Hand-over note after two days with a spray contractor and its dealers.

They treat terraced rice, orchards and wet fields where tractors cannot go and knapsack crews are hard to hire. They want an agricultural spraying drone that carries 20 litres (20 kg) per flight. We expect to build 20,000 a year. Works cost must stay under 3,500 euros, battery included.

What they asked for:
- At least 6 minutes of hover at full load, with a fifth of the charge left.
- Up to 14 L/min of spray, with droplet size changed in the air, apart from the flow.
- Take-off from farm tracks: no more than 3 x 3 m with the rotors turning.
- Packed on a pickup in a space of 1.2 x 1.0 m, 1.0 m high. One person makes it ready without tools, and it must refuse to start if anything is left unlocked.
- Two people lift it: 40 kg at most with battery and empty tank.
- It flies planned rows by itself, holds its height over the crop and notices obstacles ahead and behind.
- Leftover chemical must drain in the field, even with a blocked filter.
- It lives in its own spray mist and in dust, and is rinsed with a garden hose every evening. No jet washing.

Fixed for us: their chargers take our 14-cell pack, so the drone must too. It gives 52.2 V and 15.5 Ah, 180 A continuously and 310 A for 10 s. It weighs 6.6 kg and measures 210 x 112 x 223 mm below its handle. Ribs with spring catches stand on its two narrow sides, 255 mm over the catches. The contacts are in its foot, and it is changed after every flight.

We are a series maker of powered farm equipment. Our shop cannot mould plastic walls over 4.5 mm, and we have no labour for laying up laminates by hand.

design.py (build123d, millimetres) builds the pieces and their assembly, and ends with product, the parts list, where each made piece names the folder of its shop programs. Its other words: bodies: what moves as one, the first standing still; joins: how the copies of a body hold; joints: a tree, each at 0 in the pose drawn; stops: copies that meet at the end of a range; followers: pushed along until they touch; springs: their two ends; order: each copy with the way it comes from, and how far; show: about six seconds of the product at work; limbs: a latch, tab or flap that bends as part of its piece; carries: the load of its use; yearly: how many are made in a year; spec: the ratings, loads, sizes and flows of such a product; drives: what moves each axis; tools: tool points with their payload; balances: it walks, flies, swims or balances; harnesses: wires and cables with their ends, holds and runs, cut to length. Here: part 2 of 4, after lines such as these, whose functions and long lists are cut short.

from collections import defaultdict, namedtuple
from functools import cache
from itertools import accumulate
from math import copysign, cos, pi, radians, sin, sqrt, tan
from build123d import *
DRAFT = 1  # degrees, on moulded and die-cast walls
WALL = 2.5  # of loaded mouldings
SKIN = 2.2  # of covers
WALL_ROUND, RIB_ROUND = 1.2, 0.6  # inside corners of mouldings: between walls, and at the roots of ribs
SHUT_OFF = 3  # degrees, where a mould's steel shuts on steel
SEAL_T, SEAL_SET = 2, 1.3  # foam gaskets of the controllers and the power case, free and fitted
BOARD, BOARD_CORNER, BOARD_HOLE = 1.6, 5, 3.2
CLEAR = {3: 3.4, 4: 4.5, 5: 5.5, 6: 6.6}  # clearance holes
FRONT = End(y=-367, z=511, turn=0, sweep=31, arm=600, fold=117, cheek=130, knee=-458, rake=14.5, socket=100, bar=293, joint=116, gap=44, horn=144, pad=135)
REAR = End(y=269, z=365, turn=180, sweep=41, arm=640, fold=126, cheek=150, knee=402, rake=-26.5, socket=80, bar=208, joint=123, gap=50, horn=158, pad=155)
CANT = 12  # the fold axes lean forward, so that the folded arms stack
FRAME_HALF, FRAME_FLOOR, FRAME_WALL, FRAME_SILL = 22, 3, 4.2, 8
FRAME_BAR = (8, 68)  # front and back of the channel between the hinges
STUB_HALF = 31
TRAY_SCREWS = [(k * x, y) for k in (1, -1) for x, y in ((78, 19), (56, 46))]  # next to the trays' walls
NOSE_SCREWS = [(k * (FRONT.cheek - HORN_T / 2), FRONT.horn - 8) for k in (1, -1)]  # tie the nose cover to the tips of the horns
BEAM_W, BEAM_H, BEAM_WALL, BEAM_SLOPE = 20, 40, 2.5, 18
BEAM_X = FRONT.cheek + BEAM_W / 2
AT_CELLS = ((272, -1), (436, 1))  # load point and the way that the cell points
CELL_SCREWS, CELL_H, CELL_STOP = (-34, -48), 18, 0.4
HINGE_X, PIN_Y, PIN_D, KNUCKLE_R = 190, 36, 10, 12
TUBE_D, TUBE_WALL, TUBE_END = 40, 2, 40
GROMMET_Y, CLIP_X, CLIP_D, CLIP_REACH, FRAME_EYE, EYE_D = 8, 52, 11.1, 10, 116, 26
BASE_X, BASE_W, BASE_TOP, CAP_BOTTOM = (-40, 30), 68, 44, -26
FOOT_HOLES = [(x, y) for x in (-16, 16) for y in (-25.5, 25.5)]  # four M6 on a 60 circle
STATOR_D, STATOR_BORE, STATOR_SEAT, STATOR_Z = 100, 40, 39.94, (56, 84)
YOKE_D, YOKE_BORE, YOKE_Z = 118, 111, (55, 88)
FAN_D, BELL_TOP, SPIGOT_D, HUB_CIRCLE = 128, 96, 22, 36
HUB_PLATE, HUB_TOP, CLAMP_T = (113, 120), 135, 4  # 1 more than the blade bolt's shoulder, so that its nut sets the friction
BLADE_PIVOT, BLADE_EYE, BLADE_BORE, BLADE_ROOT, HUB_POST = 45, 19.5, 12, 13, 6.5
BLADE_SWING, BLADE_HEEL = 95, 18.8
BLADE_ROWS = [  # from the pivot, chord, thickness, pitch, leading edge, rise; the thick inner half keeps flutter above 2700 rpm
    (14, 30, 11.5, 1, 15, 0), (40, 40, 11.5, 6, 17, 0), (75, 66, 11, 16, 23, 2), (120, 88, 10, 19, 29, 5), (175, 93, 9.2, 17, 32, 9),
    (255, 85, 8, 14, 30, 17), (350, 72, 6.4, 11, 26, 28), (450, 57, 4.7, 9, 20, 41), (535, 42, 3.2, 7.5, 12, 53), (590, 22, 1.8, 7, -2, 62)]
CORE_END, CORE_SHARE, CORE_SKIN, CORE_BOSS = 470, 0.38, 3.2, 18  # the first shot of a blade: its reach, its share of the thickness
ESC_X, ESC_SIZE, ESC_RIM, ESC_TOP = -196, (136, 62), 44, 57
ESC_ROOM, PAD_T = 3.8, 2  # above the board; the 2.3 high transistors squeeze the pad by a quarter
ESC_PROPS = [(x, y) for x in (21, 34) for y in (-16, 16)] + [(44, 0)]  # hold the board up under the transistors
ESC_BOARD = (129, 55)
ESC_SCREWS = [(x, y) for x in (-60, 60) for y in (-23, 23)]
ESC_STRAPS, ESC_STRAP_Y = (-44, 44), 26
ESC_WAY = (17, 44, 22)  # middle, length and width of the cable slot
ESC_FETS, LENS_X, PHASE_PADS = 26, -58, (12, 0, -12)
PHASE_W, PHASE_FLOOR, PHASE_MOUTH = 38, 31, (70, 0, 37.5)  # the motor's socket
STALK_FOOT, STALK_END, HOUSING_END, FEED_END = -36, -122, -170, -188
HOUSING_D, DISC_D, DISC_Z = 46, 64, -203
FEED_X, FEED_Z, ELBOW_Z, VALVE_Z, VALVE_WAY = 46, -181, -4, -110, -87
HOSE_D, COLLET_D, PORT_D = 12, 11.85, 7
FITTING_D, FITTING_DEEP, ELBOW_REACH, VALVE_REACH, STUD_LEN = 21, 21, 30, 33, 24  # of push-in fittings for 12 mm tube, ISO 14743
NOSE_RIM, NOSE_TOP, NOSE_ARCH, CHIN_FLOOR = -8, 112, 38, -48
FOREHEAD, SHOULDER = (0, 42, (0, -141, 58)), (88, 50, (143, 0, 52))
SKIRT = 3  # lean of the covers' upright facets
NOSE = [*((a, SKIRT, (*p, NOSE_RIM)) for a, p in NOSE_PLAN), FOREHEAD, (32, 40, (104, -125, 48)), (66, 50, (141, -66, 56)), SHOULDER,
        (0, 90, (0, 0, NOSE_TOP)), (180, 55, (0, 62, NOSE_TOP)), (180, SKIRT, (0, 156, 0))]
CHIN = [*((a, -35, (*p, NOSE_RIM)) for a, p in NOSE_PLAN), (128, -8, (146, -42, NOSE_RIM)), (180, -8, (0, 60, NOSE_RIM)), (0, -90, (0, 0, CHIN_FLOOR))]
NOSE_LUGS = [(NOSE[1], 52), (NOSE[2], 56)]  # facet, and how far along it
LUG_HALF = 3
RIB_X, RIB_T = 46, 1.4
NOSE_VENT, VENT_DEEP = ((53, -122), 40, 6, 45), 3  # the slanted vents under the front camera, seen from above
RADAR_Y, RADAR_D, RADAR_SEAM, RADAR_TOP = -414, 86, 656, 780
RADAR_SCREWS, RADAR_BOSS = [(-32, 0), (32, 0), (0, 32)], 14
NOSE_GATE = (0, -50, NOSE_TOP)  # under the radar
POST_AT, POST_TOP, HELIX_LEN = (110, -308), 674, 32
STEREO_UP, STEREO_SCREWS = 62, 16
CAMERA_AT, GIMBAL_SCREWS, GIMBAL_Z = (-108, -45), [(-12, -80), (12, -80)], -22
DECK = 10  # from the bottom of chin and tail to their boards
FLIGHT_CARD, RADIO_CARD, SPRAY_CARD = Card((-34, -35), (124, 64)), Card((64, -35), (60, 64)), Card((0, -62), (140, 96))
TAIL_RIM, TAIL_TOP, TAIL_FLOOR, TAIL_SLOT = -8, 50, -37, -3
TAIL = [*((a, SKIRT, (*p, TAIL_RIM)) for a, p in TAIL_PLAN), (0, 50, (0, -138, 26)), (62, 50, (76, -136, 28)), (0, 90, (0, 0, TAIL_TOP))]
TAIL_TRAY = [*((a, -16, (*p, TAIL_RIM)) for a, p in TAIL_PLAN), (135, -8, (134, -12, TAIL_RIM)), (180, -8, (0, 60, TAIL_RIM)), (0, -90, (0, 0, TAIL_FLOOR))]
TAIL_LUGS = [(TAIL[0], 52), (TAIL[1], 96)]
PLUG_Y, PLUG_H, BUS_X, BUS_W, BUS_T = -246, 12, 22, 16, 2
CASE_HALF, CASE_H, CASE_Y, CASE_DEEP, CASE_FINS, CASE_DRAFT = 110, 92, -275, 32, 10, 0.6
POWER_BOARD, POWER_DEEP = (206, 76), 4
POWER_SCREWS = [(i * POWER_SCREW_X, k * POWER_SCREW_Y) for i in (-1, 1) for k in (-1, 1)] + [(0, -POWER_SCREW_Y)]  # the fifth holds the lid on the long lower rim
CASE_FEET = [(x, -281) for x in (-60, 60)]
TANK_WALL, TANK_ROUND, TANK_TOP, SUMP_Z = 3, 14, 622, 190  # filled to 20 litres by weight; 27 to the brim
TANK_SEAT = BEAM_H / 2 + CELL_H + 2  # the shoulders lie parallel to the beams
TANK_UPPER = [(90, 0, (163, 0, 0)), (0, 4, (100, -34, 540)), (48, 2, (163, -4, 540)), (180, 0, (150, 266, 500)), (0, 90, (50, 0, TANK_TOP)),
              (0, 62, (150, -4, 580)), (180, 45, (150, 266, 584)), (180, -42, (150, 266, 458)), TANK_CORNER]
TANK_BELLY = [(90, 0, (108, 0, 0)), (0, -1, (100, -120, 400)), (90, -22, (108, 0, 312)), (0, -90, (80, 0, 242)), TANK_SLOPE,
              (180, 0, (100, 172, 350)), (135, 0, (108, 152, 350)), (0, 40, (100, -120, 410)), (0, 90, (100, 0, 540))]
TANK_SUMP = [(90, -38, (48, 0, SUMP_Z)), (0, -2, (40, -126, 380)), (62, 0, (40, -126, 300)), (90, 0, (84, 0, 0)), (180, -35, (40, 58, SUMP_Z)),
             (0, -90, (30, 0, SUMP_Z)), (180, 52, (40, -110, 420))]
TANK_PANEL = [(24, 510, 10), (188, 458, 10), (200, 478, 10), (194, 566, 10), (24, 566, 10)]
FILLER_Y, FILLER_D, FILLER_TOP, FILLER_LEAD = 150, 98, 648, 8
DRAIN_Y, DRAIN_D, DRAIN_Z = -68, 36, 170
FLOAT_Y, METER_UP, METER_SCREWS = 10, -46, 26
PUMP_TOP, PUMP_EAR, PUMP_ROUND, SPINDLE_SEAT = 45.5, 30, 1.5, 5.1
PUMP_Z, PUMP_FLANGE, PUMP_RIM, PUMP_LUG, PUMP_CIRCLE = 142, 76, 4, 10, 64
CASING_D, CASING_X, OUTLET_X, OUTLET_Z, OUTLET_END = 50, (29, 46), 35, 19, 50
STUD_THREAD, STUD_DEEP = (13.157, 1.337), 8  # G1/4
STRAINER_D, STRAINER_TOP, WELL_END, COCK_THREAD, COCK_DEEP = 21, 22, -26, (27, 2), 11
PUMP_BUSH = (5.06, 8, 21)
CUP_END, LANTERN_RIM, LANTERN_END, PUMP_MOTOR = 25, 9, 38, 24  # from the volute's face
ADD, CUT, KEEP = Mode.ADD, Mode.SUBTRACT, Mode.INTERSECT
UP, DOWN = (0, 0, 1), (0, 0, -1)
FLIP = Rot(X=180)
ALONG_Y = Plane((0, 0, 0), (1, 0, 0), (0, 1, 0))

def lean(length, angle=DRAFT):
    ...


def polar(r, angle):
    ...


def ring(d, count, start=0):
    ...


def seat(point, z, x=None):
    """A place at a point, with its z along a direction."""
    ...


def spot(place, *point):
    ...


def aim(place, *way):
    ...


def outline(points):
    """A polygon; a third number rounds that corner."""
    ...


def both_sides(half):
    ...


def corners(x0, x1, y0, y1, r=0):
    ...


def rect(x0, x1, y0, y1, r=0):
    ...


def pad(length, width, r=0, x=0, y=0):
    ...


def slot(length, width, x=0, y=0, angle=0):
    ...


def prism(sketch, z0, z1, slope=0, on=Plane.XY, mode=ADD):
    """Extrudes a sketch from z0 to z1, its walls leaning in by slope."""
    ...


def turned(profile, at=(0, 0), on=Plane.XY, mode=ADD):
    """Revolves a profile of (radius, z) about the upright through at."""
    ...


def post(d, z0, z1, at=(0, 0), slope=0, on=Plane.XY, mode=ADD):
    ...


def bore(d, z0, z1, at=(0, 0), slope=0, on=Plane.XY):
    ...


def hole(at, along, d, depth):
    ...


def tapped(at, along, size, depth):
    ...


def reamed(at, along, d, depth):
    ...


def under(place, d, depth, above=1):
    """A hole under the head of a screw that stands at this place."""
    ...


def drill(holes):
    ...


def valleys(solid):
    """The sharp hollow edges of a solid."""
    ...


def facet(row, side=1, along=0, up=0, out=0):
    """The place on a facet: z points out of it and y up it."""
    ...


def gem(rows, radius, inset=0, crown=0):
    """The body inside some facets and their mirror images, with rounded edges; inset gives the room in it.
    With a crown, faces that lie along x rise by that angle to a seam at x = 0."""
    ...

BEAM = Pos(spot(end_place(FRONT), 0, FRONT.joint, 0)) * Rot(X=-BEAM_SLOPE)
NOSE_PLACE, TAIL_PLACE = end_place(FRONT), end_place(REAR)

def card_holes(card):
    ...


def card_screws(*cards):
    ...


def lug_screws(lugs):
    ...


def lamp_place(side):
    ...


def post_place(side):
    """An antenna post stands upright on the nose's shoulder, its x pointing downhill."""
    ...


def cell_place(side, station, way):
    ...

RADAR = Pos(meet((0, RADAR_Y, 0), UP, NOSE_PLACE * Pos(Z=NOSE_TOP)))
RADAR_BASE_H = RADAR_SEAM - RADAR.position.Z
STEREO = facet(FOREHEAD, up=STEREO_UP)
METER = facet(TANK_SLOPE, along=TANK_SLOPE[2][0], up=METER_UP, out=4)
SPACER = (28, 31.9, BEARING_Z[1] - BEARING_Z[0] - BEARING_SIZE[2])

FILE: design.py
INNER_SPACER = (15.2, 19.8, SPACER[2])  # takes the shaft's press force past the balls


def make_bearing_spacer():
    return make_sleeve(*SPACER)


def make_inner_spacer():
    return make_sleeve(*INNER_SPACER)


HUB_PAD = 30


def make_propeller_hub(forged=False):
    """A four-lobed neck with an arm for each blade; the lobes stop the folding blades."""
    stock, mid = 0.8 * forged, HUB_PLATE[0] + 2
    with BuildPart() as p:
        for z in (HUB_PLATE[0], HUB_PLATE[1] - 1):
            prism(slot(2 * BLADE_PIVOT + 34, 34), mid, z, 5)
        for x in (-BLADE_PIVOT, BLADE_PIVOT):
            post(HUB_PAD, HUB_PLATE[1] - 1, HUB_PLATE[1] + stock, (x, 0), 5)
        for point, r in [((0, 0), 14), *((point, HUB_POST) for point in ring(HUB_CIRCLE, 4))]:
            wide = r + lean(HUB_TOP - mid, 3)
            low, high = BELL_TOP - stock, HUB_TOP + stock
            turned([(0, low), (wide - lean(mid - low, 3), low), (wide, mid), (wide - lean(high - mid, 3), high), (0, high)], point)
        if not forged:
            bore(SPIGOT_D, BELL_TOP, HUB_TOP)
            for point in ring(HUB_CIRCLE, 4):
                bore(CLEAR[5], BELL_TOP, HUB_TOP, point)
            for x in (-BLADE_PIVOT, BLADE_PIVOT):
                bore(PIN_D, BELL_TOP, HUB_TOP, (x, 0))
    return p.part


CLAMP_EDGE = [(-BLADE_PIVOT - 16, -14, 13), (0, -28, 30), (BLADE_PIVOT + 16, -14, 13), (BLADE_PIVOT + 16, 14, 13), (0, 28, 30), (-BLADE_PIVOT - 16, 14, 13)]
CLAMP_EYE = 16


def make_blade_clamp():
    with BuildPart() as p:
        prism(outline(CLAMP_EDGE), 0, CLAMP_T)
        bore(CLAMP_EYE, 0, CLAMP_T)
        for point in ring(HUB_CIRCLE, 4):
            bore(CLEAR[5], 0, CLAMP_T, point)
        for x in (-BLADE_PIVOT, BLADE_PIVOT):
            bore(PIN_D, 0, CLAMP_T, (x, 0))
    return p.part


def blade_point(row, hand, u, face):
    """A point of a cambered section, u of the chord from the leading edge; face is 1 above, -1 below, 0 on the camber line."""
    x, chord, thick, pitch, lead, rise = row
    half = 5 * thick * (0.2969 * sqrt(u) - 0.126 * u - 0.3516 * u ** 2 + 0.2843 * u ** 3 - 0.1036 * u ** 4) + 0.4 * u  # NACA four-digit, blunt tail
    y, z = lead - u * chord, 0.14 * chord * u * (1 - u) * min(pitch / 7, 1) + face * half
    c, s = polar(1, pitch)
    return Vector(x, hand * (y * c - z * s), rise + y * s + z * c)


def blade_rows(step=24):
    """Sections at even steps on a smooth curve through the rows."""
    rows, last = BLADE_ROWS, len(BLADE_ROWS) - 1
    near = [(rows[max(k - 1, 0)], rows[min(k + 1, last)]) for k in range(last + 1)]
    slopes = [[(v - u) / (b[0] - a[0]) for u, v in zip(a, b)] for a, b in near]
    for x in range(rows[0][0], rows[last][0] + 1, step):
        k = max(i for i in range(last) if rows[i][0] <= x)
        h = rows[k + 1][0] - rows[k][0]
        t = (x - rows[k][0]) / h
        yield [(1 - t) ** 2 * ((1 + 2 * t) * a + t * h * p) + t * t * ((3 - 2 * t) * b + (t - 1) * h * q) for a, b, p, q in zip(rows[k], rows[k + 1], slopes[k], slopes[k + 1])]


def blade_eye():
    with BuildSketch(mode=Mode.PRIVATE) as eye:
        Circle(BLADE_EYE)
        flank = [(0, BLADE_EYE), (5.05, BLADE_EYE), (9.55, 24, 1.5), (20, 18, 5)]  # its shoulder meets the hub when the blade is folded
        add(outline([(x, -y, *r) for x, y, *r in flank] + flank[::-1]))
        add(rect(-30, -BLADE_HEEL, -10, 10), mode=CUT)
    return eye.sketch


BLADE_PIN = [(0, -7), (BLADE_BORE / 2 + 0.1, -7), (BLADE_BORE / 2, 0), (BLADE_BORE / 2 + 0.1, 7), (0, 7)]


def blade_form(hand):
    """The outside of a blade."""
    steps = [(1 - cos(pi * k / 9)) / 2 for k in range(10)]
    round_nose = [(u, 1) for u in reversed(steps)] + [(u, -1) for u in steps[1:]]
    guide = [blade_point(BLADE_ROWS[2], hand, *p) for p in round_nose]
    sections, run = [], [0, *accumulate(sqrt((b - a).length) for a, b in zip(guide, guide[1:]))]
    for row in blade_rows():
        points = [blade_point(row, hand, u, face) for u, face in round_nose]
        sections.append(Face(Wire([Edge.make_spline(points, parameters=run), Edge.make_line(points[-1], points[0])])))
    with BuildPart(mode=Mode.PRIVATE) as p:
        prism(blade_eye(), 0, BLADE_ROOT / 2, DRAFT)
        mirror(about=Plane.XY)
        loft(sections)
        turned(BLADE_PIN, mode=CUT)
    return p.part


def core_rows():
    """The sections of a blade's core, each with its places along the chord; it ends where the blade is thin enough for one shot."""
    for row in blade_rows():
        x, chord = row[:2]
        nose, tail, edge = CORE_SKIN / chord, 0.88 - 0.35 * (x / CORE_END) ** 3, 1.5 / chord
        if x < CORE_END + 1:
            yield row, [nose, nose + edge, *(nose + (tail - nose) * t for t in (0.2, 0.45, 0.7)), tail - edge, tail]


def blade_core(hand):
    sections = [Wire.make_polygon([blade_point(row, hand, u, face * CORE_SHARE) for k in (1, -1) for u, face in zip(places[::k], (0, k, k, k, k, k))]) for row, places in core_rows()]
    with BuildSketch(mode=Mode.PRIVATE) as eye:
        add(blade_eye())
        offset(amount=-CORE_SKIN)
    with BuildPart(mode=Mode.PRIVATE) as p:
        prism(eye.sketch, 0, 2.25, 0.5)
        post(CORE_BOSS, 0, BLADE_ROOT / 2, slope=DRAFT)
        mirror(about=Plane.XY)
        add(Solid.make_loft(sections, ruled=True))
        turned(BLADE_PIN, mode=CUT)
    return p.part


def blade(hand):
    with BuildPart() as p:
        add(blade_form(hand))
        add(blade_core(hand), mode=CUT)
    return p.part


def make_blade_bush():
    """Lines the blade's eye with a light press; its flange, clamped beside the blade, keeps it in and is the friction washer."""
    r, inner = BLADE_BORE / 2, PIN_D / 2
    with BuildPart() as p:
        turned([(inner + 0.18, -1), (14.5, -1), (14.45, 0), (r + 0.13, 0), (r + 0.04, 6), (inner + 0.1, 6)])
    return p.part


def make_blade_core_ccw():
    return blade_core(1)


def make_blade_core_cw():
    return blade_core(-1)


def make_blade_ccw():
    return blade(1)


def make_blade_cw():
    return blade(-1)


def esc_edge(inset=0):
    x, y = (side / 2 - inset for side in ESC_SIZE)
    return corners(-x, x, -y, y, 8 - inset)


def esc_body(inset=0):
    with BuildPart(mode=Mode.PRIVATE) as p:
        prism(outline(esc_edge(inset)), ESC_RIM - SEAL_SET, TUBE_D / 2 + 0.2 + inset, DRAFT)
        if inset:
            fillet(p.edges().group_by(Axis.Z)[0], WALL_ROUND)
    return p.part


def esc_notch():
    """The room for the motor's socket."""
    with BuildPart(mode=Mode.PRIVATE) as p:
        prism(pad(10, PHASE_W, x=ESC_SIZE[0] / 2), ESC_RIM - SEAL_SET, PHASE_FLOOR, SHUT_OFF)
    return p.part


def make_controller_tray():
    floor = TUBE_D / 2 + 0.2
    with BuildPart() as p:
        for x in ESC_STRAPS:
            prism(pad(3, 2 * ESC_STRAP_Y, x=x), floor + 1, 1, DRAFT)
            for y in (-ESC_STRAP_Y, ESC_STRAP_Y):
                post(8.4, floor + 1, 1, (x, y), DRAFT)
                bore(3, 1, floor + 1, (x, y), 0.5)
        prism(slot(ESC_WAY[1] + 5, ESC_WAY[2] + 5, ESC_WAY[0]), floor + 1, 12, DRAFT)  # a collar, bedded on the tube, shuts the cable slot in
        bore(TUBE_D, -70, 70, on=Plane.YZ)
        add(esc_body())
        add(esc_body(WALL), mode=CUT)
        for point in ESC_SCREWS:
            post(7, floor + 1, ESC_RIM - BOARD, point, DRAFT)
            bore(2.5, ESC_RIM - BOARD, floor + WALL + 1, point, 0.5)
        for point in ESC_PROPS:
            post(3.4, ESC_RIM - BOARD, floor + 1, point, -DRAFT)
        prism(slot(*ESC_WAY[1:], ESC_WAY[0]), floor + 3, 12, DRAFT, mode=CUT)
        add(esc_notch(), mode=CUT)
    return p.part


def flat_seal(thickness, edge, *windows):
    with BuildPart() as p:
        prism(outline(edge), 0, thickness)
        for window in windows:
            prism(outline(window), 0, thickness, mode=CUT)
    return p.part


ESC_GASKET = (SEAL_T, esc_edge(), esc_edge(3))


def make_controller_gasket():
    return flat_seal(*ESC_GASKET)


ESC_ROOF = ESC_RIM + ESC_ROOM + 2


def sink_body():
    with BuildPart(mode=Mode.PRIVATE) as p:
        prism(pad(*ESC_SIZE, 8), ESC_RIM, ESC_ROOF, 3)
        prism(rect(-47, -3, -27, 27, 6), ESC_ROOF, ESC_TOP, 15)
    return p.part


def make_controller_cover():
    """The heat sink: the transistors bear on its roof, under the fins."""
    with BuildPart() as p:
        add(sink_body())
        with Locations((30, 0)), GridLocations(6, 0, 9, 1):
            prism(pad(2.2, 54), ESC_ROOF, ESC_TOP, 2.5)
        prism(pad(ESC_SIZE[0] - 5, ESC_SIZE[1] - 5, 5.5), ESC_RIM, ESC_RIM + ESC_ROOM, 5, mode=CUT)
        prism(rect(-45.4, -4.6, -25.4, 25.4, 4.4), ESC_RIM + ESC_ROOM, ESC_TOP - 2, 15, mode=CUT)
        prism(slot(26, 8, LENS_X, angle=90), ESC_RIM, ESC_ROOF, 4, mode=CUT)
        for point in ESC_SCREWS:
            post(6.6, ESC_RIM, ESC_ROOF - 1, point, -4)
            bore(3.7, ESC_RIM, ESC_ROOF, point, 3)
    return p.part


def make_lamp_lens():
    with BuildPart() as p:
        prism(pad(16, 37, 5), 0, 9, 8)
        fillet(p.edges().group_by(Axis.Z)[-1], 3)
        prism(pad(12, 33, 3), 0, 7, 8, mode=CUT)
        fillet(valleys(p.part), WALL_ROUND)
    return p.part


def bare_board(size, holes, more=(), d=0):
    with BuildPart() as p:
        prism(pad(*size, BOARD_CORNER), 0, BOARD)
        for point in holes:
            bore(BOARD_HOLE, 0, BOARD, point)
        for point in more:
            bore(d, 0, BOARD, point)
    return p.part


def make_controller_board():
    return bare_board(ESC_BOARD, ESC_SCREWS, [(ESC_SOCKETS["J3"][0], y) for y in PHASE_PADS], 3.5)


# ---------------------------------------------------------------- atomizers (insides

STALK_SCREWS = [seat((0, k * (HOUSING_D / 2), STALK_END + 6), (0, k, 0)) for k in (1, -1)]
SPINNER_SCREWS, FEED_SCREWS = ring(30, 2, 72), ring(31.2, 2, 108)


def stalk_holes():
    return [*(under(place, 2.3, 12, -2) for place in STALK_SCREWS), hole((0, 21, VALVE_WAY), (0, -1, 0), 5, 7)]


def housing_holes():
    return [under(place, 3.1, 5) for place in STALK_SCREWS] + [tapped((*point, FEED_END + WALL), UP, 3, 7) for point in FEED_SCREWS]


def make_atomizer_stalk(cast=False):
    with BuildPart() as p:
        prism(pad(48, BASE_W, 8), CAP_BOTTOM, CAP_BOTTOM - 3, DRAFT)
        for point in FOOT_HOLES:
            post(15, CAP_BOTTOM, STALK_FOOT + 1.5, point, DRAFT)
        post(40, STALK_END, CAP_BOTTOM, slope=-0.6)
        bore(40 - 2 * WALL, STALK_END, CAP_BOTTOM, slope=-0.6)
        with PolarLocations(15.5, 2, 90):
            prism(pad(6, 5.2), STALK_END, STALK_END + 12, DRAFT)  # for the screws
        for point in FOOT_HOLES:
            bore(10.08, CAP_BOTTOM, STALK_FOOT, point, 0.5)
        if not cast:
            drill(stalk_holes())
    return p.part


def make_atomizer_housing(cast=False):
    """Holds the motor and leads its 25 W of loss to the downwash and the liquid; the tube under its floor keeps the liquid off the shaft."""
    top, low, r = STALK_END + 13, HOUSING_END, HOUSING_D / 2
    with BuildPart() as p:
        turned([(r + 0.05, top), (r - 0.9, low), (5.6, low), (5.2, FEED_END - 1), (3.5, FEED_END - 1), (3.8, low + WALL), (18.8, low + WALL), (19.3, STALK_END), (20.2, STALK_END), (20.4, top)])
        for point in SPINNER_SCREWS:
            bore(CLEAR[3], low, low + WALL, point, -2)
        for point in FEED_SCREWS:
            post(6.4, FEED_END + WALL, low, point, -DRAFT)
        if not cast:
            drill(housing_holes())
    return p.part


ELBOW_SEAT = ELBOW_REACH - FITTING_DEEP
FEED_PIPE, FEED_BAY = FEED_X - ELBOW_SEAT, (12.5, FITTING_D / 2 + 1.5)


def feed_room():
    """The wet chamber, with the seat of its O-ring."""
    top = HOUSING_END
    return make_round((0, top), (10.6, top), (10.55, top - 1.15), (8.6, top - 1.15), (7.8, FEED_END - 7), (0, FEED_END - 7))


def feed_pocket():
    """The dry room for the screws."""
    with BuildPart(mode=Mode.PRIVATE) as p:
        post(HOUSING_D - 1.8 - 2 * WALL, HOUSING_END, FEED_END + WALL, slope=DRAFT)
        bore(23.4, HOUSING_END, FEED_END, slope=-0.5)
        prism(rect(FEED_BAY[0] - 3, 30, -FEED_BAY[1] - WALL, FEED_BAY[1] + WALL), HOUSING_END, FEED_END, -DRAFT, mode=CUT)
        fillet(p.edges() - p.edges().group_by(Axis.Z)[-1], 0.5)  # clears the housing's bosses
    return p.part


def feed_way():
    return Pos(Z=FEED_Z) * (Plane.YZ * make_round((0, 5), (3.65, 5), (4, FEED_PIPE), (0, FEED_PIPE)))


def feed_bay():
    """The room for the elbow."""
    with BuildPart(mode=Mode.PRIVATE) as p:
        prism(rect(-FEED_BAY[1], FEED_BAY[1], FEED_END - 4, HOUSING_END + 2), FEED_BAY[0], 90, -DRAFT, Plane.YZ)
        fillet(p.edges().filter_by(Axis.Z).group_by(Axis.X)[0], WALL_ROUND)
    return p.part


def make_feed_cap():
    """The chamber from which the liquid falls into the disc's well. A slide forms its pipe, which has no seam where the elbow seals."""
    r = HOUSING_D / 2 - 0.9
    with BuildPart() as p:
        turned([(0, HOUSING_END), (r, HOUSING_END), (r + 0.2, FEED_Z), (r, FEED_END, 3), (10, FEED_END, WALL_ROUND), (9.8, FEED_END - 7), (0, FEED_END - 7)])
        add(feed_bay(), mode=CUT)
        post(HOSE_D, FEED_BAY[0] - 1, FEED_PIPE, (0, FEED_Z), on=Plane.YZ)
        fillet(valleys(p.part), RIB_ROUND)
        add([feed_room(), feed_pocket(), feed_way()], mode=CUT)
        for point in (*FEED_SCREWS, (-15.5, 0)):  # the third hole drains the dry room
            bore(CLEAR[3], FEED_END, FEED_END + WALL, point, -DRAFT)
    return p.part


def shaft_flat(d, flat):
    with BuildSketch(mode=Mode.PRIVATE) as s:
        Circle(d / 2)
        add(rect(flat, d, -d, d), mode=CUT)
    return s.sketch


def make_lower_disc():
    """Ribs lead the liquid out to a ring of teeth that split it."""
    with BuildPart() as p:
        post(DISC_D, 0, 2, slope=3)
        post(10.5, 2, 9, slope=DRAFT)
        with PolarLocations(20, 12):
            prism(pad(13, 1.4), 2, 5, DRAFT)
        with PolarLocations(DISC_D / 2 - 2.5, 36, 5):
            prism(outline(ring(2.6, 4)), 2, 4.5, 3)
        prism(shaft_flat(6.05, 2.53), 2.5, 9, -0.5, mode=CUT)
        bore(CLEAR[3], 0, 3, slope=-DRAFT)
    return p.part


def make_upper_disc():
    with BuildPart() as p:
        turned([(12.2, 0), (DISC_D / 2, 0), (DISC_D / 2 - 0.1, 1.8), (14.2, 1.8, 1), (14, 6), (12.4, 6)])
    return p.part


VALVE_SEAT = VALVE_REACH - FITTING_DEEP
DROP_PIPES = {"upper": (VALVE_Z + VALVE_SEAT, ELBOW_Z - ELBOW_SEAT), "lower": (FEED_Z + ELBOW_SEAT, VALVE_Z - VALVE_SEAT)}


def make_upper_pipe():
    return make_sleeve(9, HOSE_D, DROP_PIPES["upper"][1] - DROP_PIPES["upper"][0])


def make_lower_pipe():
    return make_sleeve(9, HOSE_D, DROP_PIPES["lower"][1] - DROP_PIPES["lower"][0])


# ---------------------------------------------------------------- tank and pumps

TANK_INSERTS = [cell_place(side, *cell) * Pos(Z=CELL_H) * FLIP for side in (1, -1) for cell in AT_CELLS] + [METER * Pos(x, 0) for x in (-METER_SCREWS, METER_SCREWS)]
TANK_INSERTS += [Pos(0, DRAIN_Y + y, PUMP_Z + PUMP_TOP) * FLIP for y in (-PUMP_EAR, PUMP_EAR)]


@cache
def tank_half(inset=0):
    """The left half of the tank as blown, or of the room in it."""
    shoulder = (0, BEAM_SLOPE - 90, tuple(spot(BEAM, BEAM_X, 0, TANK_SEAT)))
    wide = TANK_UPPER[0][2][0]
    with BuildPart(mode=Mode.PRIVATE) as p:
        for rows in (TANK_UPPER + [shoulder], TANK_BELLY, TANK_SUMP):
            add(gem(rows, TANK_ROUND, inset, crown=1.5))
        post(FILLER_D - 2 * inset, TANK_TOP - 20, FILLER_TOP + 60, (0, FILLER_Y))
        post(DRAIN_D - 2 * inset, DRAIN_Z + inset, SUMP_Z + 20, (0, DRAIN_Y))
        split(bisect_by=Plane.YZ)
        fillet(valleys(p.part), 3 + inset)
        with BuildSketch(mode=Mode.PRIVATE) as panel:
            add(outline(TANK_PANEL))
            if inset:
                offset(amount=lean(inset, 16))
        prism(panel.sketch, wide - 5 - inset, wide + 1, -58, Plane.YZ, CUT)
    return p.part


def helical(sections):
    """Lofts (angle, profile) sections along the filler's thread."""
    return Solid.make_loft([Rot(Z=a) * Pos(Z=FILLER_LEAD * a / 360) * (Plane.XZ * outline(profile)).wire() for a, profile in sections])


def filler_thread(side):
    """One of the two starts of a quarter-turn thread; both ends run out into the neck."""
    r, heights = FILLER_D / 2, {62: -0.3, 56: 1.6, 48: 2.7, 36: 3, 18: 3, 0: 3}
    rib = helical([(a, [(r - 1, -12.25), (r + h, -12 + h / 4), (r + h, -9 - h / 4), (r - 1, -8.75)]) for a, h in sorted({k * a: h for a, h in heights.items() for k in (1, -1)}.items())])
    return Pos(0, FILLER_Y, FILLER_TOP) * Rot(Z=90 - 90 * side) * rib


def tank_holes():
    return [hole((0, DRAIN_Y, DRAIN_Z), UP, 25, 13), hole((0, FLOAT_Y, SUMP_Z - 2), UP, 16, 12), *(under(place, 12, 11, 0) for place in TANK_INSERTS)]


def make_tank():
    with BuildPart() as p:
        add(tank_half())
        add(tank_half(TANK_WALL), mode=CUT)
        split(bisect_by=Plane.XY.offset(TANK_TOP + 6), keep=Keep.BOTTOM)
        mirror(about=Plane.YZ)
        with BuildPart():
            add(Pos(0, FILLER_Y, TANK_TOP + 6) * Rot(Z=90) * make_sleeve(FILLER_D - 2 * TANK_WALL, FILLER_D, FILLER_TOP - TANK_TOP - 6))
            add([filler_thread(side) for side in (1, -1)])
        drill(tank_holes())
    return p.part


GASKET_T, GASKET_SET, CAP_SKIRT, CAP_R = 2, 1.7, 19, FILLER_D / 2 + 6.2


CAP_TEETH = (-18, 18)


def cap_windows():
    """Where the mould reaches down to the cap's teeth."""
    r, low, top = FILLER_D / 2, -14.6, 3
    with BuildPart(mode=Mode.PRIVATE) as window:
        turned([(r + 0.3, low), (r + 3.6, low), (r + 3.8, top), (r + 0.3 - lean(top - low, SHUT_OFF), top)])
        prism(outline([polar(r + dr, 90 + a) for dr, a in ((-4, -6.5), (8, -6.5), (8, 6.5), (-4, 6.5))]), low, top, -SHUT_OFF, mode=KEEP)
    return [Rot(Z=turn + a) * window.part for turn in (-90, 90) for a in CAP_TEETH]


def make_tank_cap():
    """Screws onto the filler neck; the gasket is stretched over its collar, and the vent sits in its middle."""
    r, z = FILLER_D / 2, -12.03 - GASKET_SET
    with BuildPart() as p:
        turned([(4, 0), (r - 8, 0), (r - 7.8, -5), (r - 5.95, -5), (r - 5.85, 0), (r + 3.3, 0), (r + 3.6, -CAP_SKIRT), (CAP_R, -CAP_SKIRT), (CAP_R - 0.3, 3, 1.5), (4, 3)])
        with PolarLocations(CAP_R + 0.3, 18):
            prism(outline([(-2, -2), (2.5, -1.2), (2.5, 1.2), (-2, 2)]), -CAP_SKIRT, -1, DRAFT)
        add(cap_windows(), mode=CUT)
        for turn in (0, 180):
            for a in CAP_TEETH:
                tooth = [(r + 0.5, z + 0.125), (r + 4.4, z + 1.1), (r + 4.4, z - 3), (r + 0.6, z - 2.5)]
                add(Rot(Z=turn) * helical([(a + da, tooth) for da in (-6, 0, 6)]))
    return p.part


GASKET = (FILLER_D - 13.5, FILLER_D - 0.5)


def make_cap_gasket():
    return make_sleeve(*GASKET, GASKET_T)


PUMP_SCREWS = ring(PUMP_CIRCLE, 4)
PUMP_SEAT, DRAIN_SEAL = DRAIN_Z - PUMP_Z - 3.2, (24, DRAIN_D, 4)  # the drain squeezes its seal by a fifth


def pump_room(side):
    (x0, x1), r = CASING_X, CASING_D / 2
    return Plane.YZ * make_round((0, 0), (9.7, 0), (10, side * x0), (r - 0.2, side * x0, PUMP_ROUND), (r, side * x1), (0, side * x1))


def pump_neck():
    return make_round((0, STRAINER_TOP), (8.5, STRAINER_TOP), (8.7, PUMP_SEAT), (DRAIN_D / 2 + 0.1, PUMP_SEAT, RIB_ROUND), (DRAIN_D / 2 + 0.4, PUMP_TOP - 1.2), (DRAIN_D / 2 + 1.1, PUMP_TOP), (0, PUMP_TOP))


def pump_well():
    """The strainer's room. The liquid passes the mesh from within, so the cock below drains tank and dirt however clogged it is; the strainer comes out with the cock."""
    r = STRAINER_D / 2
    return make_round((0, WELL_END), (12.4, WELL_END), (12, STRAINER_TOP - 6), (r + 0.15, STRAINER_TOP - 3), (r + 0.1, STRAINER_TOP), (0, STRAINER_TOP))


def pump_holes():
    ports = [((0, 0, WELL_END), UP, COCK_THREAD, COCK_DEEP, STRAINER_TOP - WELL_END - 8), *(((k * OUTLET_X, OUTLET_END, OUTLET_Z), (0, -1, 0), STUD_THREAD, STUD_DEEP, 14) for k in (1, -1))]
    return [{**hole(at, along, round(size - pitch, 1), depth), "tap": size, "pitch": pitch, "tap_depth": used + 3} for at, along, (size, pitch), used, depth in ports]


def make_pump_body(cast=False):
    """Plugs onto the tank's drain and feeds two pumps, back to back. Each has the round casing and tangent outlet that suit radial vanes and a small flow."""
    (x0, x1), r, flange = CASING_X, CASING_D / 2, PUMP_FLANGE / 2
    shell = [(13, x0 - 3.2, PUMP_ROUND), (r + 3, x0 - 2.6), (r + 3, x1 - PUMP_RIM - 0.5, RIB_ROUND), (flange, x1 - PUMP_RIM), (flange, x1)]
    with BuildPart() as p:
        for k in (1, -1):
            turned([(0, 0), (13, 0), *((a, k * b, *radius) for a, b, *radius in shell), (0, k * x1)], on=Plane.YZ)
            for a in range(0, 360, 90):
                prism(Rot(Z=a) * outline([(r + 1, -4), (flange - 2, -3.7, 3), (flange - 2, 3.7, 3), (r + 1, 4)]), k * (x1 - PUMP_RIM), k * (x1 - PUMP_LUG), on=Plane.YZ)
            post(18, OUTLET_END, 0, (k * OUTLET_X, -OUTLET_Z), -0.5, ALONG_Y)
        turned([(0, WELL_END), (17.5, WELL_END), (17.5, WELL_END + COCK_DEEP), (15.2, WELL_END + COCK_DEEP + 1.5), (15.2, PUMP_SEAT - 3.5, PUMP_ROUND),
                (DRAIN_D / 2 + 3, PUMP_SEAT - 3), (DRAIN_D / 2 + 3, PUMP_TOP), (0, PUMP_TOP)])
        with BuildPart():
            turned([(0, PUMP_TOP), (0, PUMP_TOP - 4.6), (40, PUMP_TOP - 4.2), (40, PUMP_TOP)])
            prism(outline(both_sides([(6, -PUMP_EAR - 8, 5), (19, 0), (6, PUMP_EAR + 8, 5)])), 0, PUMP_TOP, mode=KEEP)
        for y in (-PUMP_EAR, PUMP_EAR):
            bore(CLEAR[6], PUMP_TOP - 5, PUMP_TOP, (0, y), -DRAFT)
        for k in (1, -1):
            add(pump_room(k), mode=CUT)
            bore(11, OUTLET_END, 6, (k * OUTLET_X, -OUTLET_Z), 0.5, ALONG_Y)
        add([pump_neck(), pump_well()], mode=CUT)
        for point in PUMP_SCREWS:
            for k in (1, -1):
                bore(3.3, k * (x1 - PUMP_LUG), k * x1, point, -0.5, Plane.YZ)
        if not cast:
            drill(pump_holes())
    return p.part


def make_pump_cup():
    """Shuts the casing and parts the wet magnet from the dry one; it holds the spindle and the O-ring."""
    with BuildPart() as p:
        turned([(13.2, 0), (PUMP_FLANGE / 2, 0), (PUMP_FLANGE / 2 - 0.1, 4), (15, 4, WALL_ROUND), (14.7, CUP_END, 2), (0, CUP_END), (0, CUP_END - 1.8), (SPINDLE_SEAT / 2, CUP_END - 1.8),
                (SPINDLE_SEAT / 2, 17), (4.5, 17), (4.7, CUP_END - 2, WALL_ROUND), (12.9, CUP_END - 2, WALL_ROUND)])
        turned([(25.6, 0), (25.7, 1.5, 0.4), (28.3, 1.5, 0.4), (28.4, 0)], mode=CUT)
        for point in PUMP_SCREWS:
            bore(CLEAR[4], 4, 0, point, -DRAFT)
    return p.part


def impeller_holes():
    return [reamed((0, 0, 16.5), DOWN, PUMP_BUSH[1] - 0.03, 23)]


def make_impeller(cast=False):
    """Six radial vanes, as the two pumps are mirror images; a flat on the stem drives it from the inner magnet."""
    with BuildPart() as p:
        turned([(3.5, -4), (22, -4), (21.9, -1.5), (7.2, -1.5, RIB_ROUND), (7.15, 3), (5.98, 3), (5.86, 16.5), (3.7, 16.5)])
        prism(rect(5.2, 7, -4, 4), 3, 17, -0.5, mode=CUT)
        with PolarLocations(14.5, 6):
            prism(slot(13.6, 2.2), -4, -16, DRAFT)
        fillet(ShapeList(valleys(p.part)).group_by(Axis.Z)[0], RIB_ROUND)
        if not cast:
            drill(impeller_holes())
    return p.part


PUMP_MOTOR_SCREWS = ring(25, 2)


def make_pump_lantern():
    """Carries the motor over the magnet coupling."""
    with BuildPart() as p:
        turned([(24, 4), (PUMP_FLANGE / 2, 4), (PUMP_FLANGE / 2 - 0.2, LANTERN_RIM), (26, LANTERN_RIM, 1.5), (25.2, LANTERN_END, 2), (5, LANTERN_END), (5.2, LANTERN_END - 2.5), (23.1, LANTERN_END - 2.5, 1)])
        for point in PUMP_MOTOR_SCREWS:
            bore(CLEAR[3], LANTERN_END, LANTERN_END - 3, point, -4)
        for point in PUMP_SCREWS:
            bore(CLEAR[4], 4, LANTERN_RIM, point, -3)
    return p.part


# ---------------------------------------------------------------- covers

EDGE = 6  # radius of the covers' creases


def cover_body(rows, rim, inset=0):
    with BuildPart(mode=Mode.PRIVATE) as p:
        add(gem(rows, EDGE, inset))
        split(bisect_by=Plane.XY.offset(rim), keep=Keep.TOP if rows[0][1] > 0 else Keep.BOTTOM)
    return p.part


RADAR_FOOT = NOSE_PLACE.inverse() * RADAR * Rot(X=CANT)

def nose_holes():
    return [*(under(place, 3.4, 4) for place in lug_screws(NOSE_LUGS)), under(STEREO, 10, 7), *(under(STEREO * Pos(x, 0), CLEAR[3], 4) for x in (-STEREO_SCREWS, STEREO_SCREWS))]


def nose_vents(wall=0):
    (x, y), length, width, angle = NOSE_VENT
    with BuildPart(mode=Mode.PRIVATE) as p:
        for side in (1, -1):
            prism(slot(length + 2 * wall, width + 2 * wall, side * x, y, side * angle), NOSE_ARCH, NOSE_TOP, -0.6)
        add(cover_body(NOSE, NOSE_RIM, VENT_DEEP + wall), mode=CUT)
    return p.part


def nose_wells():
    floor = FRAME_HALF + WALL
    return [Pos(*point) * make_round((0, FRAME_HALF), (1.8, FRAME_HALF), (1.9, floor), (3.5, floor), (3.5 + lean(NOSE_TOP - floor), NOSE_TOP), (0, NOSE_TOP)) for point in NOSE_SCREWS]


def make_nose_cover(cast=False):
    with BuildPart() as p:
        add(cover_body(NOSE, NOSE_RIM))
        add(cover_body(NOSE, NOSE_RIM, SKIN), mode=CUT)
        prism(outline([(-54, NOSE_RIM - 1), (-50, 10, 5), (-14, NOSE_ARCH - 8, 8), (60, NOSE_ARCH), (200, NOSE_ARCH), (200, NOSE_RIM - 1)]), -200, 200, on=Plane.YZ, mode=CUT)  # over the latches, arms and beams
        prism(rect(-116, 116, 110, 220, 8), 0, NOSE_TOP, 2, mode=CUT)  # round the battery
        with BuildPart():
            for point in NOSE_SCREWS:
                post(11, FRAME_HALF, NOSE_TOP, point, -DRAFT)
            for side in (1, -1):
                prism(rect(side * RIB_X - 0.6, side * RIB_X + 0.6, -120, 90), NOSE_TOP - 16, NOSE_TOP, -DRAFT)  # under the radar
            add(nose_vents(SKIN))
            add(cover_body(NOSE, NOSE_RIM, 0.5), mode=KEEP)
        add([*nose_wells(), nose_vents()], mode=CUT)
        with Locations(RADAR_FOOT):
            bore(14, -SKIN, 0, slope=2)
            for point in RADAR_SCREWS:
                post(7.5, -1, -RADAR_BOSS, point, DRAFT)
                bore(2.7, 0, -RADAR_BOSS, point, -0.5)
        for side in (1, -1):
            bore(10, -12, 12, slope=2, on=Pos((NOSE_PLACE.inverse() * post_place(side)).position))
        if not cast:
            drill(nose_holes())
    return p.part


def tray_holes(lugs):
    return [under(place, 2.3, 11, -1) for place in lug_screws(lugs)]


def tray(rows, end, rim, floor, lugs, cards, more_ribs=(), root=0):
    """A ribbed dish under a frame, with bosses for boards and lugs for its cover."""
    with BuildPart(mode=Mode.PRIVATE) as tabs:
        for row, along in lugs:
            for side in (1, -1):
                foot = Pos(facet(row, side, along).position) * Rot(Z=side * row[0])
                with BuildPart():
                    prism(rect(-5, 5, SKIN + 0.05, SKIN + 8), 0, 14, SKIRT, foot)
                    prism(rect(-LUG_HALF, LUG_HALF, 0, 20), 0, 14, 0.5, foot, KEEP)
                with BuildPart():
                    prism(rect(-LUG_HALF, LUG_HALF, 1, SKIN + 8), 0, floor - rim, -0.5, foot)
                    add(cover_body(rows, rim, 0.5), mode=KEEP)
    with BuildPart(mode=Mode.PRIVATE) as ribs:
        for x, y in TRAY_SCREWS[:2]:
            prism(pad(300, RIB_T, y=y), -FRAME_HALF - 0.5, floor, -0.6)
            for side in (1, -1):
                prism(rect(side * x - RIB_T / 2, side * x + RIB_T / 2, 4 if more_ribs else 10, 64), -FRAME_HALF - 0.5, floor, -0.6)
        for length, width, x, y, top in more_ribs:
            prism(pad(length, width, x=x, y=y), top, floor, -0.6)
        add(cover_body(rows, rim, 0.5), mode=KEEP)
    with BuildPart(mode=Mode.PRIVATE) as p:
        add(cover_body(rows, rim))
        add(cover_body(rows, rim, SKIN), mode=CUT)
        add(ribs.part)
        if root:
            fillet(valleys(p.part), root)
        add(tabs.part)
        bend = HINGE_X - (FRAME_BAR[0] + STUB_HALF / cos(radians(end.sweep))) / lean(1, end.sweep)
        prism(outline(both_sides([(bend, FRAME_BAR[0] - 0.6), (bend + 100, FRAME_BAR[0] - 0.6 - lean(100, end.sweep)), (bend + 100, 100)])), -FRAME_HALF, rim + 1, -2, mode=CUT)
        for point in TRAY_SCREWS:
            post(8.4, -FRAME_HALF, floor + 1, point, -DRAFT)
            bore(3.5, -FRAME_HALF, floor + 1.5, point, 0.5)
        for point in card_screws(*cards):
            post(6.2, floor + DECK, floor + 1, point, -DRAFT)
            bore(2.3, floor + DECK, floor + 1.5, point, 0.5)
    return p.part


def chin_holes():
    return tray_holes(NOSE_LUGS) + [under(lamp_place(side), 20, 9) for side in (1, -1)]


CHIN_BAYS = (-101, -78, -56, -20, 10, 56, 78, 101)
CHIN_RIBS = [(300, RIB_T, 0, 4, -FRAME_HALF - 0.5), (300, RIB_T, 0, -71, -FRAME_HALF - 4),  # walls round the boards, which keep out what enters by the camera's window
             *((RIB_T, 170, x, -65, -FRAME_HALF - 0.5) for x in (CHIN_BAYS[0], CHIN_BAYS[-1])), *((RIB_T, 75, x, -33.5, CHIN_FLOOR + 6.5) for x in CHIN_BAYS[1:-1])]


def make_chin_tray(cast=False):
    with BuildPart() as p:
        add(tray(CHIN, FRONT, NOSE_RIM, CHIN_FLOOR, NOSE_LUGS, (FLIGHT_CARD, RADIO_CARD), CHIN_RIBS, RIB_ROUND))
        prism(rect(-24, 42, CAMERA_AT[0] - 22, CAMERA_AT[0] + 21, 5), CHIN_FLOOR, NOSE_RIM - 6, -2, mode=CUT)  # the camera's window
        for a, b in zip(CHIN_BAYS, CHIN_BAYS[1:]):
            bore(3, CHIN_FLOOR, CHIN_FLOOR + SKIN, ((a + b) / 2, -68), -DRAFT)  # drains
        for point in GIMBAL_SCREWS:
            post(6.2, GIMBAL_Z, CHIN_FLOOR + 1, point, -DRAFT)
            bore(2.4, GIMBAL_Z, CHIN_FLOOR + 3, point, 0.5)
        if not cast:
            drill(chin_holes())
    return p.part


def make_tail_tray(cast=False):
    with BuildPart() as p:
        add(tray(TAIL_TRAY, REAR, TAIL_RIM, TAIL_FLOOR, TAIL_LUGS, (SPRAY_CARD,)))
        prism(slot(113.6, 17.6, y=TAIL_SLOT), TAIL_FLOOR + 1, TAIL_FLOOR + 7, DRAFT)  # a coaming against splashes
        prism(slot(110, 14, y=TAIL_SLOT), TAIL_FLOOR, TAIL_RIM, -DRAFT, mode=CUT)  # the tank's and the radar's leads come in here
        if not cast:
            drill(tray_holes(TAIL_LUGS))
    return p.part


def tail_holes():
    return [under(place, 3.4, 4) for place in lug_screws(TAIL_LUGS)]


def tail_body(inset=0):
    with BuildPart(mode=Mode.PRIVATE) as p:
        add(cover_body(TAIL, TAIL_RIM, inset))
        split(bisect_by=Plane(facet((180, 10, (0, 44, TAIL_TOP)))), keep=Keep.BOTTOM)
    return p.part


def make_tail_cover(cast=False):
    with BuildPart() as p:
        add(tail_body())
        add(tail_body(SKIN), mode=CUT)
        prism(outline([(-8, TAIL_RIM - 1), (4, FRAME_HALF + 2, 4), (90, FRAME_HALF + 2), (90, TAIL_RIM - 1)]), -200, 200, on=Plane.YZ, mode=CUT)
        if not cast:
            drill(tail_holes())
    return p.part


SCANNER_Z, SCANNER_SCREWS = 18, ring(60, 2, 45)
RADOME_ANGLES = (20, 160, 270)
RADOME_SCREWS = [seat((*polar(RADAR_D / 2, a), RADAR_BASE_H + 5), (*polar(1, a), 0)) for a in RADOME_ANGLES]


def radar_base_holes():
    return [under(place, 1.7, 12, -1) for place in RADOME_SCREWS]


def make_radar_base(cast=False):
    """A wedge that stands the radar upright on the nose."""
    r, top, slope = RADAR_D / 2, RADAR_BASE_H, Plane(Rot(X=CANT))
    with BuildPart() as room:
        post(RADAR_D - 7.8, top + 10, -20, slope=0.5)
        split(bisect_by=slope.offset(WALL))
    with BuildPart() as p:
        turned([(0, -20), (r + 0.5, -20), (r, top), (r - 2.25, top), (r - 2.45, top + 10), (0, top + 10)])
        add(room.part, mode=CUT)
        for a in RADOME_ANGLES:
            prism(Rot(Z=a) * rect(r - 10, r - 3.2, -2.2, 2.2), top + 10, -20, -0.5)  # for the screws
        for point in SCANNER_SCREWS:
            post(6.2, SCANNER_Z, -20, point, -DRAFT)
            bore(2.3, SCANNER_Z, SCANNER_Z - 10, point, 0.5)
        split(bisect_by=slope)
        bore(14, -10, 10, slope=-DRAFT)
        bore(9, -4, 4, slope=-DRAFT, on=Pos(spot(RADAR.inverse() * NOSE_PLACE, *NOSE_GATE)))  # room for the stub of the nose cover's sprue
        for point in RADAR_SCREWS:
            bore(4.4, -4, 4, slope=-DRAFT, on=Pos(spot(Rot(X=CANT), *point, WALL / 2)))
        if not cast:
            drill(radar_base_holes())
    return p.part


def radome_holes():
    return [under(place, 2.6, 4) for place in RADOME_SCREWS]


def make_radome(cast=False):
    r, low, top = RADAR_D / 2, RADAR_BASE_H, RADAR_BASE_H + RADAR_TOP - RADAR_SEAM
    with BuildPart() as p:
        turned([(r, low), (r - 1.4, top, 7), (0, top), (0, top - 2), (r - 3.4, top - 2, 5), (r - 2, low)])
        if not cast:
            drill(radome_holes())
    return p.part


POST_H = POST_TOP - post_place(1).position.Z
POST_FOOT = Rot(Y=aim(NOSE_PLACE * facet(SHOULDER), *UP).get_angle(Vector(UP)))


def make_antenna_post():
    step = POST_H - 36
    with BuildPart() as p:
        turned([(20, -25), (17, step - 4, 3), (12.5, step, 2), (11.5, POST_H, 4), (0, POST_H), (0, POST_H - 2), (9.5, POST_H - 2, 2), (10.5, step - 1, 3), (15, step - 5, 1), (18, -25)])
        split(bisect_by=Plane(POST_FOOT))
    return p.part


GIMBAL_T, GIMBAL_X = 1.5, 37
GIMBAL_TOP = [(20, CAMERA_AT[0] + 14, 2), (20, -73, 4), (-20, -73, 4), (-20, -90, 4), (10, CAMERA_AT[0] - 14, 4)]
GIMBAL_HOLES = [(-9, CLEAR[3]), (0, 6), (9, CLEAR[3])]


def make_gimbal_bracket():
    """An angle that hangs the camera's tilt motor in the chin."""
    (y, z), x, t = CAMERA_AT, GIMBAL_X, GIMBAL_T
    with BuildPart() as p:
        prism(outline([(-20, GIMBAL_Z), (x, GIMBAL_Z, 2), (x, z - 10), (x + t, z - 10), (x + t, GIMBAL_Z + t, 2 + t), (-20, GIMBAL_Z + t)]), 60, 130, on=Plane.XZ)
        prism(outline([(50, y - 14), (50, y + 14), *GIMBAL_TOP]), -70, 0, mode=KEEP)
        for point in GIMBAL_SCREWS:
            bore(3.2, GIMBAL_Z, GIMBAL_Z + t, point)
        for dy, d in GIMBAL_HOLES:
            bore(d, x, x + t, (y + dy, z), on=Plane.YZ)
    return p.part


CASE_EDGE = corners(-CASE_HALF, CASE_HALF, -CASE_H / 2, CASE_H / 2, 8)
TOP_WINDOW, SIDE_WINDOW, WINDOW_DEEP = 164, 52, 19


def case_holes():
    feet = [tapped((x, -CASE_H / 2 - 1, CASE_Y - y), (0, 1, 0), 5, 10) for x, y in CASE_FEET]
    return feet + [tapped((*point, POWER_DEEP + BOARD), UP, 3, 9) for point in POWER_SCREWS]


def case_body():
    with BuildPart(mode=Mode.PRIVATE) as p:
        prism(outline(CASE_EDGE), SEAL_SET, CASE_DEEP, CASE_DRAFT)
    return p.part


def case_windows():
    """For the plugs: of the front arms and the nose above, of the rear arms and the tail at the sides."""
    with BuildPart(mode=Mode.PRIVATE) as p:
        prism(pad(TOP_WINDOW, 12, y=CASE_H / 2), 0, WINDOW_DEEP, SHUT_OFF)
        for side in (1, -1):
            prism(pad(12, SIDE_WINDOW, x=side * CASE_HALF), 0, WINDOW_DEEP, SHUT_OFF)
    return p.solids()


def make_power_case(cast=False):
    """The finned case of the power board: z points forward, y up."""
    low = -CASE_H / 2
    with BuildPart() as p:
        add(case_body())
        prism(pad(2 * CASE_HALF - 4.4, CASE_H - 4.4, 5.8), 0, CASE_DEEP - 2.2, 1.5, mode=CUT)
        with GridLocations(11, 0, 19, 1):
            prism(pad(2.6, CASE_H - 8), CASE_DEEP, CASE_DEEP + CASE_FINS, 2.5)
        for point in POWER_SCREWS:
            post(6.5, POWER_DEEP + BOARD, CASE_DEEP - 1, point, -1.5)
        for x, _ in CASE_FEET:
            prism(rect(x - 6, x + 6, low + 1.2, low + 6.5, 1.5), SEAL_SET, CASE_DEEP - 1, -1)
        add(case_windows(), mode=CUT)
        if not cast:
            drill(case_holes())
    return p.part


def bus_slots(play):
    low = PLUG_H - CASE_H / 2
    return [corners(x - BUS_W / 2 - play, x + BUS_W / 2 + play, low - play, low + BUS_T + play) for x in (-BUS_X, BUS_X)]


POWER_GASKET = (SEAL_T, CASE_EDGE, *bus_slots(-0.2), *(corners(x - 4, x + 4, y - 4, y + 4, 3) for x, y in POWER_SCREWS))


def make_power_gasket():
    """Lines the lid, and hugs the bus bars where they pass it."""
    return flat_seal(*POWER_GASKET)


def make_power_lid():
    """Shuts the case toward the battery; its bosses clamp the board."""
    with BuildPart() as p:
        prism(outline(CASE_EDGE), 0, -WALL, DRAFT)
        for window in bus_slots(1):
            prism(outline(window), 0, -WALL, -3, mode=CUT)
        for point in POWER_SCREWS:
            post(7, 0, POWER_DEEP, point, 2)
            bore(CLEAR[3], -WALL, POWER_DEEP, point, -DRAFT)
    return p.part


PLUG_SEALS = {  # the wall, its window, and the sockets behind it
    "top": (seat((0, CASE_H / 2, SEAL_SET), (0, 1, 0), (-1, 0, 0)), TOP_WINDOW, ("J1", "J2", "J5", "J6", "J7")),
    "left": (seat((CASE_HALF, 0, SEAL_SET), (1, 0, 0), (0, 1, 0)), SIDE_WINDOW, ("J3", "J9")),
    "right": (seat((-CASE_HALF, 0, SEAL_SET), (-1, 0, 0), (0, -1, 0)), SIDE_WINDOW, ("J4", "J8"))}
PLUG_SIZES = {**dict.fromkeys(("J1", "J2", "J3", "J4"), (21, 10, 5)),  # width, height, and middle above the board: XT90, then Micro-Fit
              **{ref: (3 * columns + 0.9, 6.9, 4.2) for ref, columns in (("J5", 2), ("J6", 2), ("J7", 5), ("J8", 5), ("J9", 2))}}


def plug_seal(word):
    """A membrane over a window of the power case; the plugs are pushed through it."""
    wall, window, refs = PLUG_SEALS[word]
    openings = []
    for ref in refs:
        wide, high, middle = PLUG_SIZES[ref]
        x, y, _ = spot(wall.inverse(), *POWER_SOCKETS[ref], POWER_DEEP + BOARD + middle)
        openings.append(corners(x - wide / 2 + 0.1, x + wide / 2 - 0.1, y - high / 2 + 0.1, y + high / 2 - 0.1))
    return (1.5, corners(-window / 2 - 5, window / 2 + 5, -WALL - SEAL_SET, WINDOW_DEEP + 4, 2), *openings)


def make_plug_seal(word):
    return flat_seal(*plug_seal(word))


BUS_FOOT, BUS_HOLE, BUS_UP = 26, 18, 34


def make_bus_bar():
    """From a terminal of the battery connector to the back of the power board."""
    with BuildPart() as p:
        prism(outline([(BUS_FOOT, 0), (0, 0, 2 * BUS_T), (0, BUS_UP), (BUS_T, BUS_UP), (BUS_T, BUS_T, BUS_T), (BUS_FOOT, BUS_T)]), -BUS_W / 2, BUS_W / 2, on=Plane.YZ)
        bore(CLEAR[5], 0, BUS_T, (0, BUS_HOLE))
    return p.part


def make_power_board():
    pegs = [("J5", 0, 1.7), ("J6", 0, 1.7), ("J9", 1.7, 0), *(peg for k in (1, -1) for peg in (("J7", k * 3.85, 1.7), ("J8", -1.7, k * 3.85)))]  # of the Micro-Fit sockets
    return bare_board(POWER_BOARD, POWER_SCREWS, [(POWER_SOCKETS[ref][0] + x, POWER_SOCKETS[ref][1] + y) for ref, x, y in pegs], 3)


def make_flight_board():
    return bare_board(FLIGHT_CARD.size, card_holes(FLIGHT_CARD))


def make_radio_board():
    return bare_board(RADIO_CARD.size, card_holes(RADIO_CARD))


def make_spray_board():
    return bare_board(SPRAY_CARD.size, card_holes(SPRAY_CARD))


# ---------------------------------------------------------------- bought parts, drawn to their outer sizes

def make_sleeve(inside, outside, length):
    with BuildPart() as p:
        post(outside, 0, length)
        if inside:
            bore(inside, 0, length)
    return p.part


def make_round(*profile):
    with BuildPart() as p:
        turned(profile)
    return p.part


def make_o_ring(inside, cord):
    with BuildPart() as p:
        Torus((inside + cord) / 2, cord / 2)
    return p.part


def make_cable_clip():
    middle = (CLIP_REACH, CLIP_D / 2 + 1)
    with BuildPart() as p:
        prism(rect(-5, CLIP_REACH, -5, 5), 0, 2)
        post(CLIP_D + 1.9, -5, 5, middle, on=Plane.XZ)
        bore(CLIP_D, -5, 5, middle, on=Plane.XZ)
        bore(CLEAR[3], 0, 2)
    return p.part


def make_thermal_pad():
    with BuildPart() as p:
        prism(pad(34, 48), 0, PAD_T)
    return p.part


def make_motor_socket():
    """Its jacket fills the notch in the controller's tray."""
    (x, _, z), half = PHASE_MOUTH, PHASE_W / 2 + 0.8
    with BuildPart() as p:
        prism(rect(x - 17, x, -half, half), ESC_RIM - SEAL_SET, PHASE_FLOOR - 0.8, 3)
        prism(pad(*ESC_BOARD), ESC_RIM - BOARD, ESC_RIM, mode=CUT)
        for y in PHASE_PADS:
            bore(6, x - 14, x, (y, z), on=Plane.YZ)
    return p.part


def make_arm_pad():
    with BuildPart() as p:
        add(Plane.YZ * make_sleeve(TUBE_D, TUBE_D + 4, 35))
        split(bisect_by=Plane.XY.offset(4))
    return p.part


def hexagon(flats):
    return outline(ring(flats / cos(pi / 6), 6))


HEADS = {"ISO4762": {3: (5.5, 3, 2.5), 4: (7, 4, 3), 5: (8.5, 5, 4), 6: (10, 6, 5)}, "ISO7380": {3: (5.7, 1.65, 2), 5: (9.5, 2.75, 3), 6: (10.5, 3.3, 4)},
         "TAPPING": {2.2: (4.2, 1.8, 1.5), 2.9: (5.5, 2.4, 2), 3.5: (6.6, 2.9, 2.5), 4.2: (8, 3.5, 3)}}  # across, high, key


def make_screw(standard, d, length):
    across, high, key = HEADS[standard][d]
    tip = [(0.1 * d, -length), (d / 2, 0.8 * d - length)] if standard == "TAPPING" else [(0.38 * d, -length), (d / 2, 0.12 * d - length)]
    shoulder, crown = {"ISO4762": (0.9, 0.45), "ISO7380": (0.3, 0.24), "TAPPING": (0.58, 0.33)}[standard]
    with BuildPart() as p:
        turned([(0, -length), *tip, (d / 2, 0), (across / 2, 0), (across / 2, shoulder * high), (crown * across, high), (0, high)])
        prism(hexagon(key), 0.45 * high, high, mode=CUT)
    return p.part


def make_locknut(d):
    flats, body, high = {3: (5.5, 2.4, 4), 5: (8, 4.7, 6.2), 6: (10, 5.2, 7), 8: (13, 6.8, 9.2)}[d]
    with BuildPart() as p:
        prism(hexagon(flats), 0, body)
        post(0.93 * flats, body, high, slope=20)
        bore(d, 0, high)
    return p.part


def make_shoulder_screw(length, d=PIN_D):
    head, high, key, size, tail = {8: (13, 5.5, 4, 6, 11), 10: (16, 7, 5, 8, 13)}[d]
    with BuildPart() as p:
        post(head, 0, high)
        turned([(0, 0), (d / 2 - 0.02, 0), (d / 2 - 0.02, 0.4 - length), (d / 2 - 0.4, -length), (0, -length)])
        post(size, -length, -length - tail)
        prism(hexagon(key), 0.45 * high, high, mode=CUT)
    return p.part


PHASE_EXIT = (-66, 0, 50.8)


def make_stator():
    """36 wound teeth on a spoked hub, with a sleeve for the three leads."""
    low, high = STATOR_Z
    with BuildPart() as p:
        post(76, low, high)
        with PolarLocations(STATOR_D / 2 - 7, 36):
            prism(pad(13.8, 4), low, high)
            prism(pad(10, 6), low - 3, high + 3)
        bore(STATOR_BORE, low, high)
        for point in ring(56, 8):
            bore(11, low, high, point)
        prism(rect(PHASE_EXIT[0], -40, -11, 11), PHASE_EXIT[2] - 3.2, PHASE_EXIT[2] + 3.2)
    return p.part


def make_magnet_ring():
    with BuildPart() as p:
        post(YOKE_D, *YOKE_Z)
        turned([(0, YOKE_Z[0]), (54, YOKE_Z[0]), (54, STATOR_Z[1]), (YOKE_BORE / 2, STATOR_Z[1]), (YOKE_BORE / 2, YOKE_Z[1]), (0, YOKE_Z[1])], mode=CUT)
        with PolarLocations(52.6, 42):
            prism(pad(4, 6), *STATOR_Z)
    return p.part


def make_can_motor(d, length, screws, shaft):
    """A sealed motor's case, behind its face at z = 0."""
    with BuildPart() as p:
        turned([(0, 0), (d / 2, 0), (d / 2, length - 1), (d / 2 - 1, length), (0, length)])
        bore(shaft + 0.06, 0, length - 3)
        for point in screws:
            bore(3, 0, 7, point)
    return p.part


SPINNER_TIP = DISC_Z + 2.5 - HOUSING_END - WALL


def make_spinner_shaft():
    tip = SPINNER_TIP
    with BuildPart() as p:
        post(6, 33, tip + 8)
        prism(shaft_flat(6, 2.5), tip, tip + 8)
        bore(3, tip, tip + 8)
    return p.part


def make_inner_magnet():
    with BuildPart() as p:
        post(24, 0, 13)
        prism(shaft_flat(12.04, 5.25), 0, 13, mode=CUT)
    return p.part
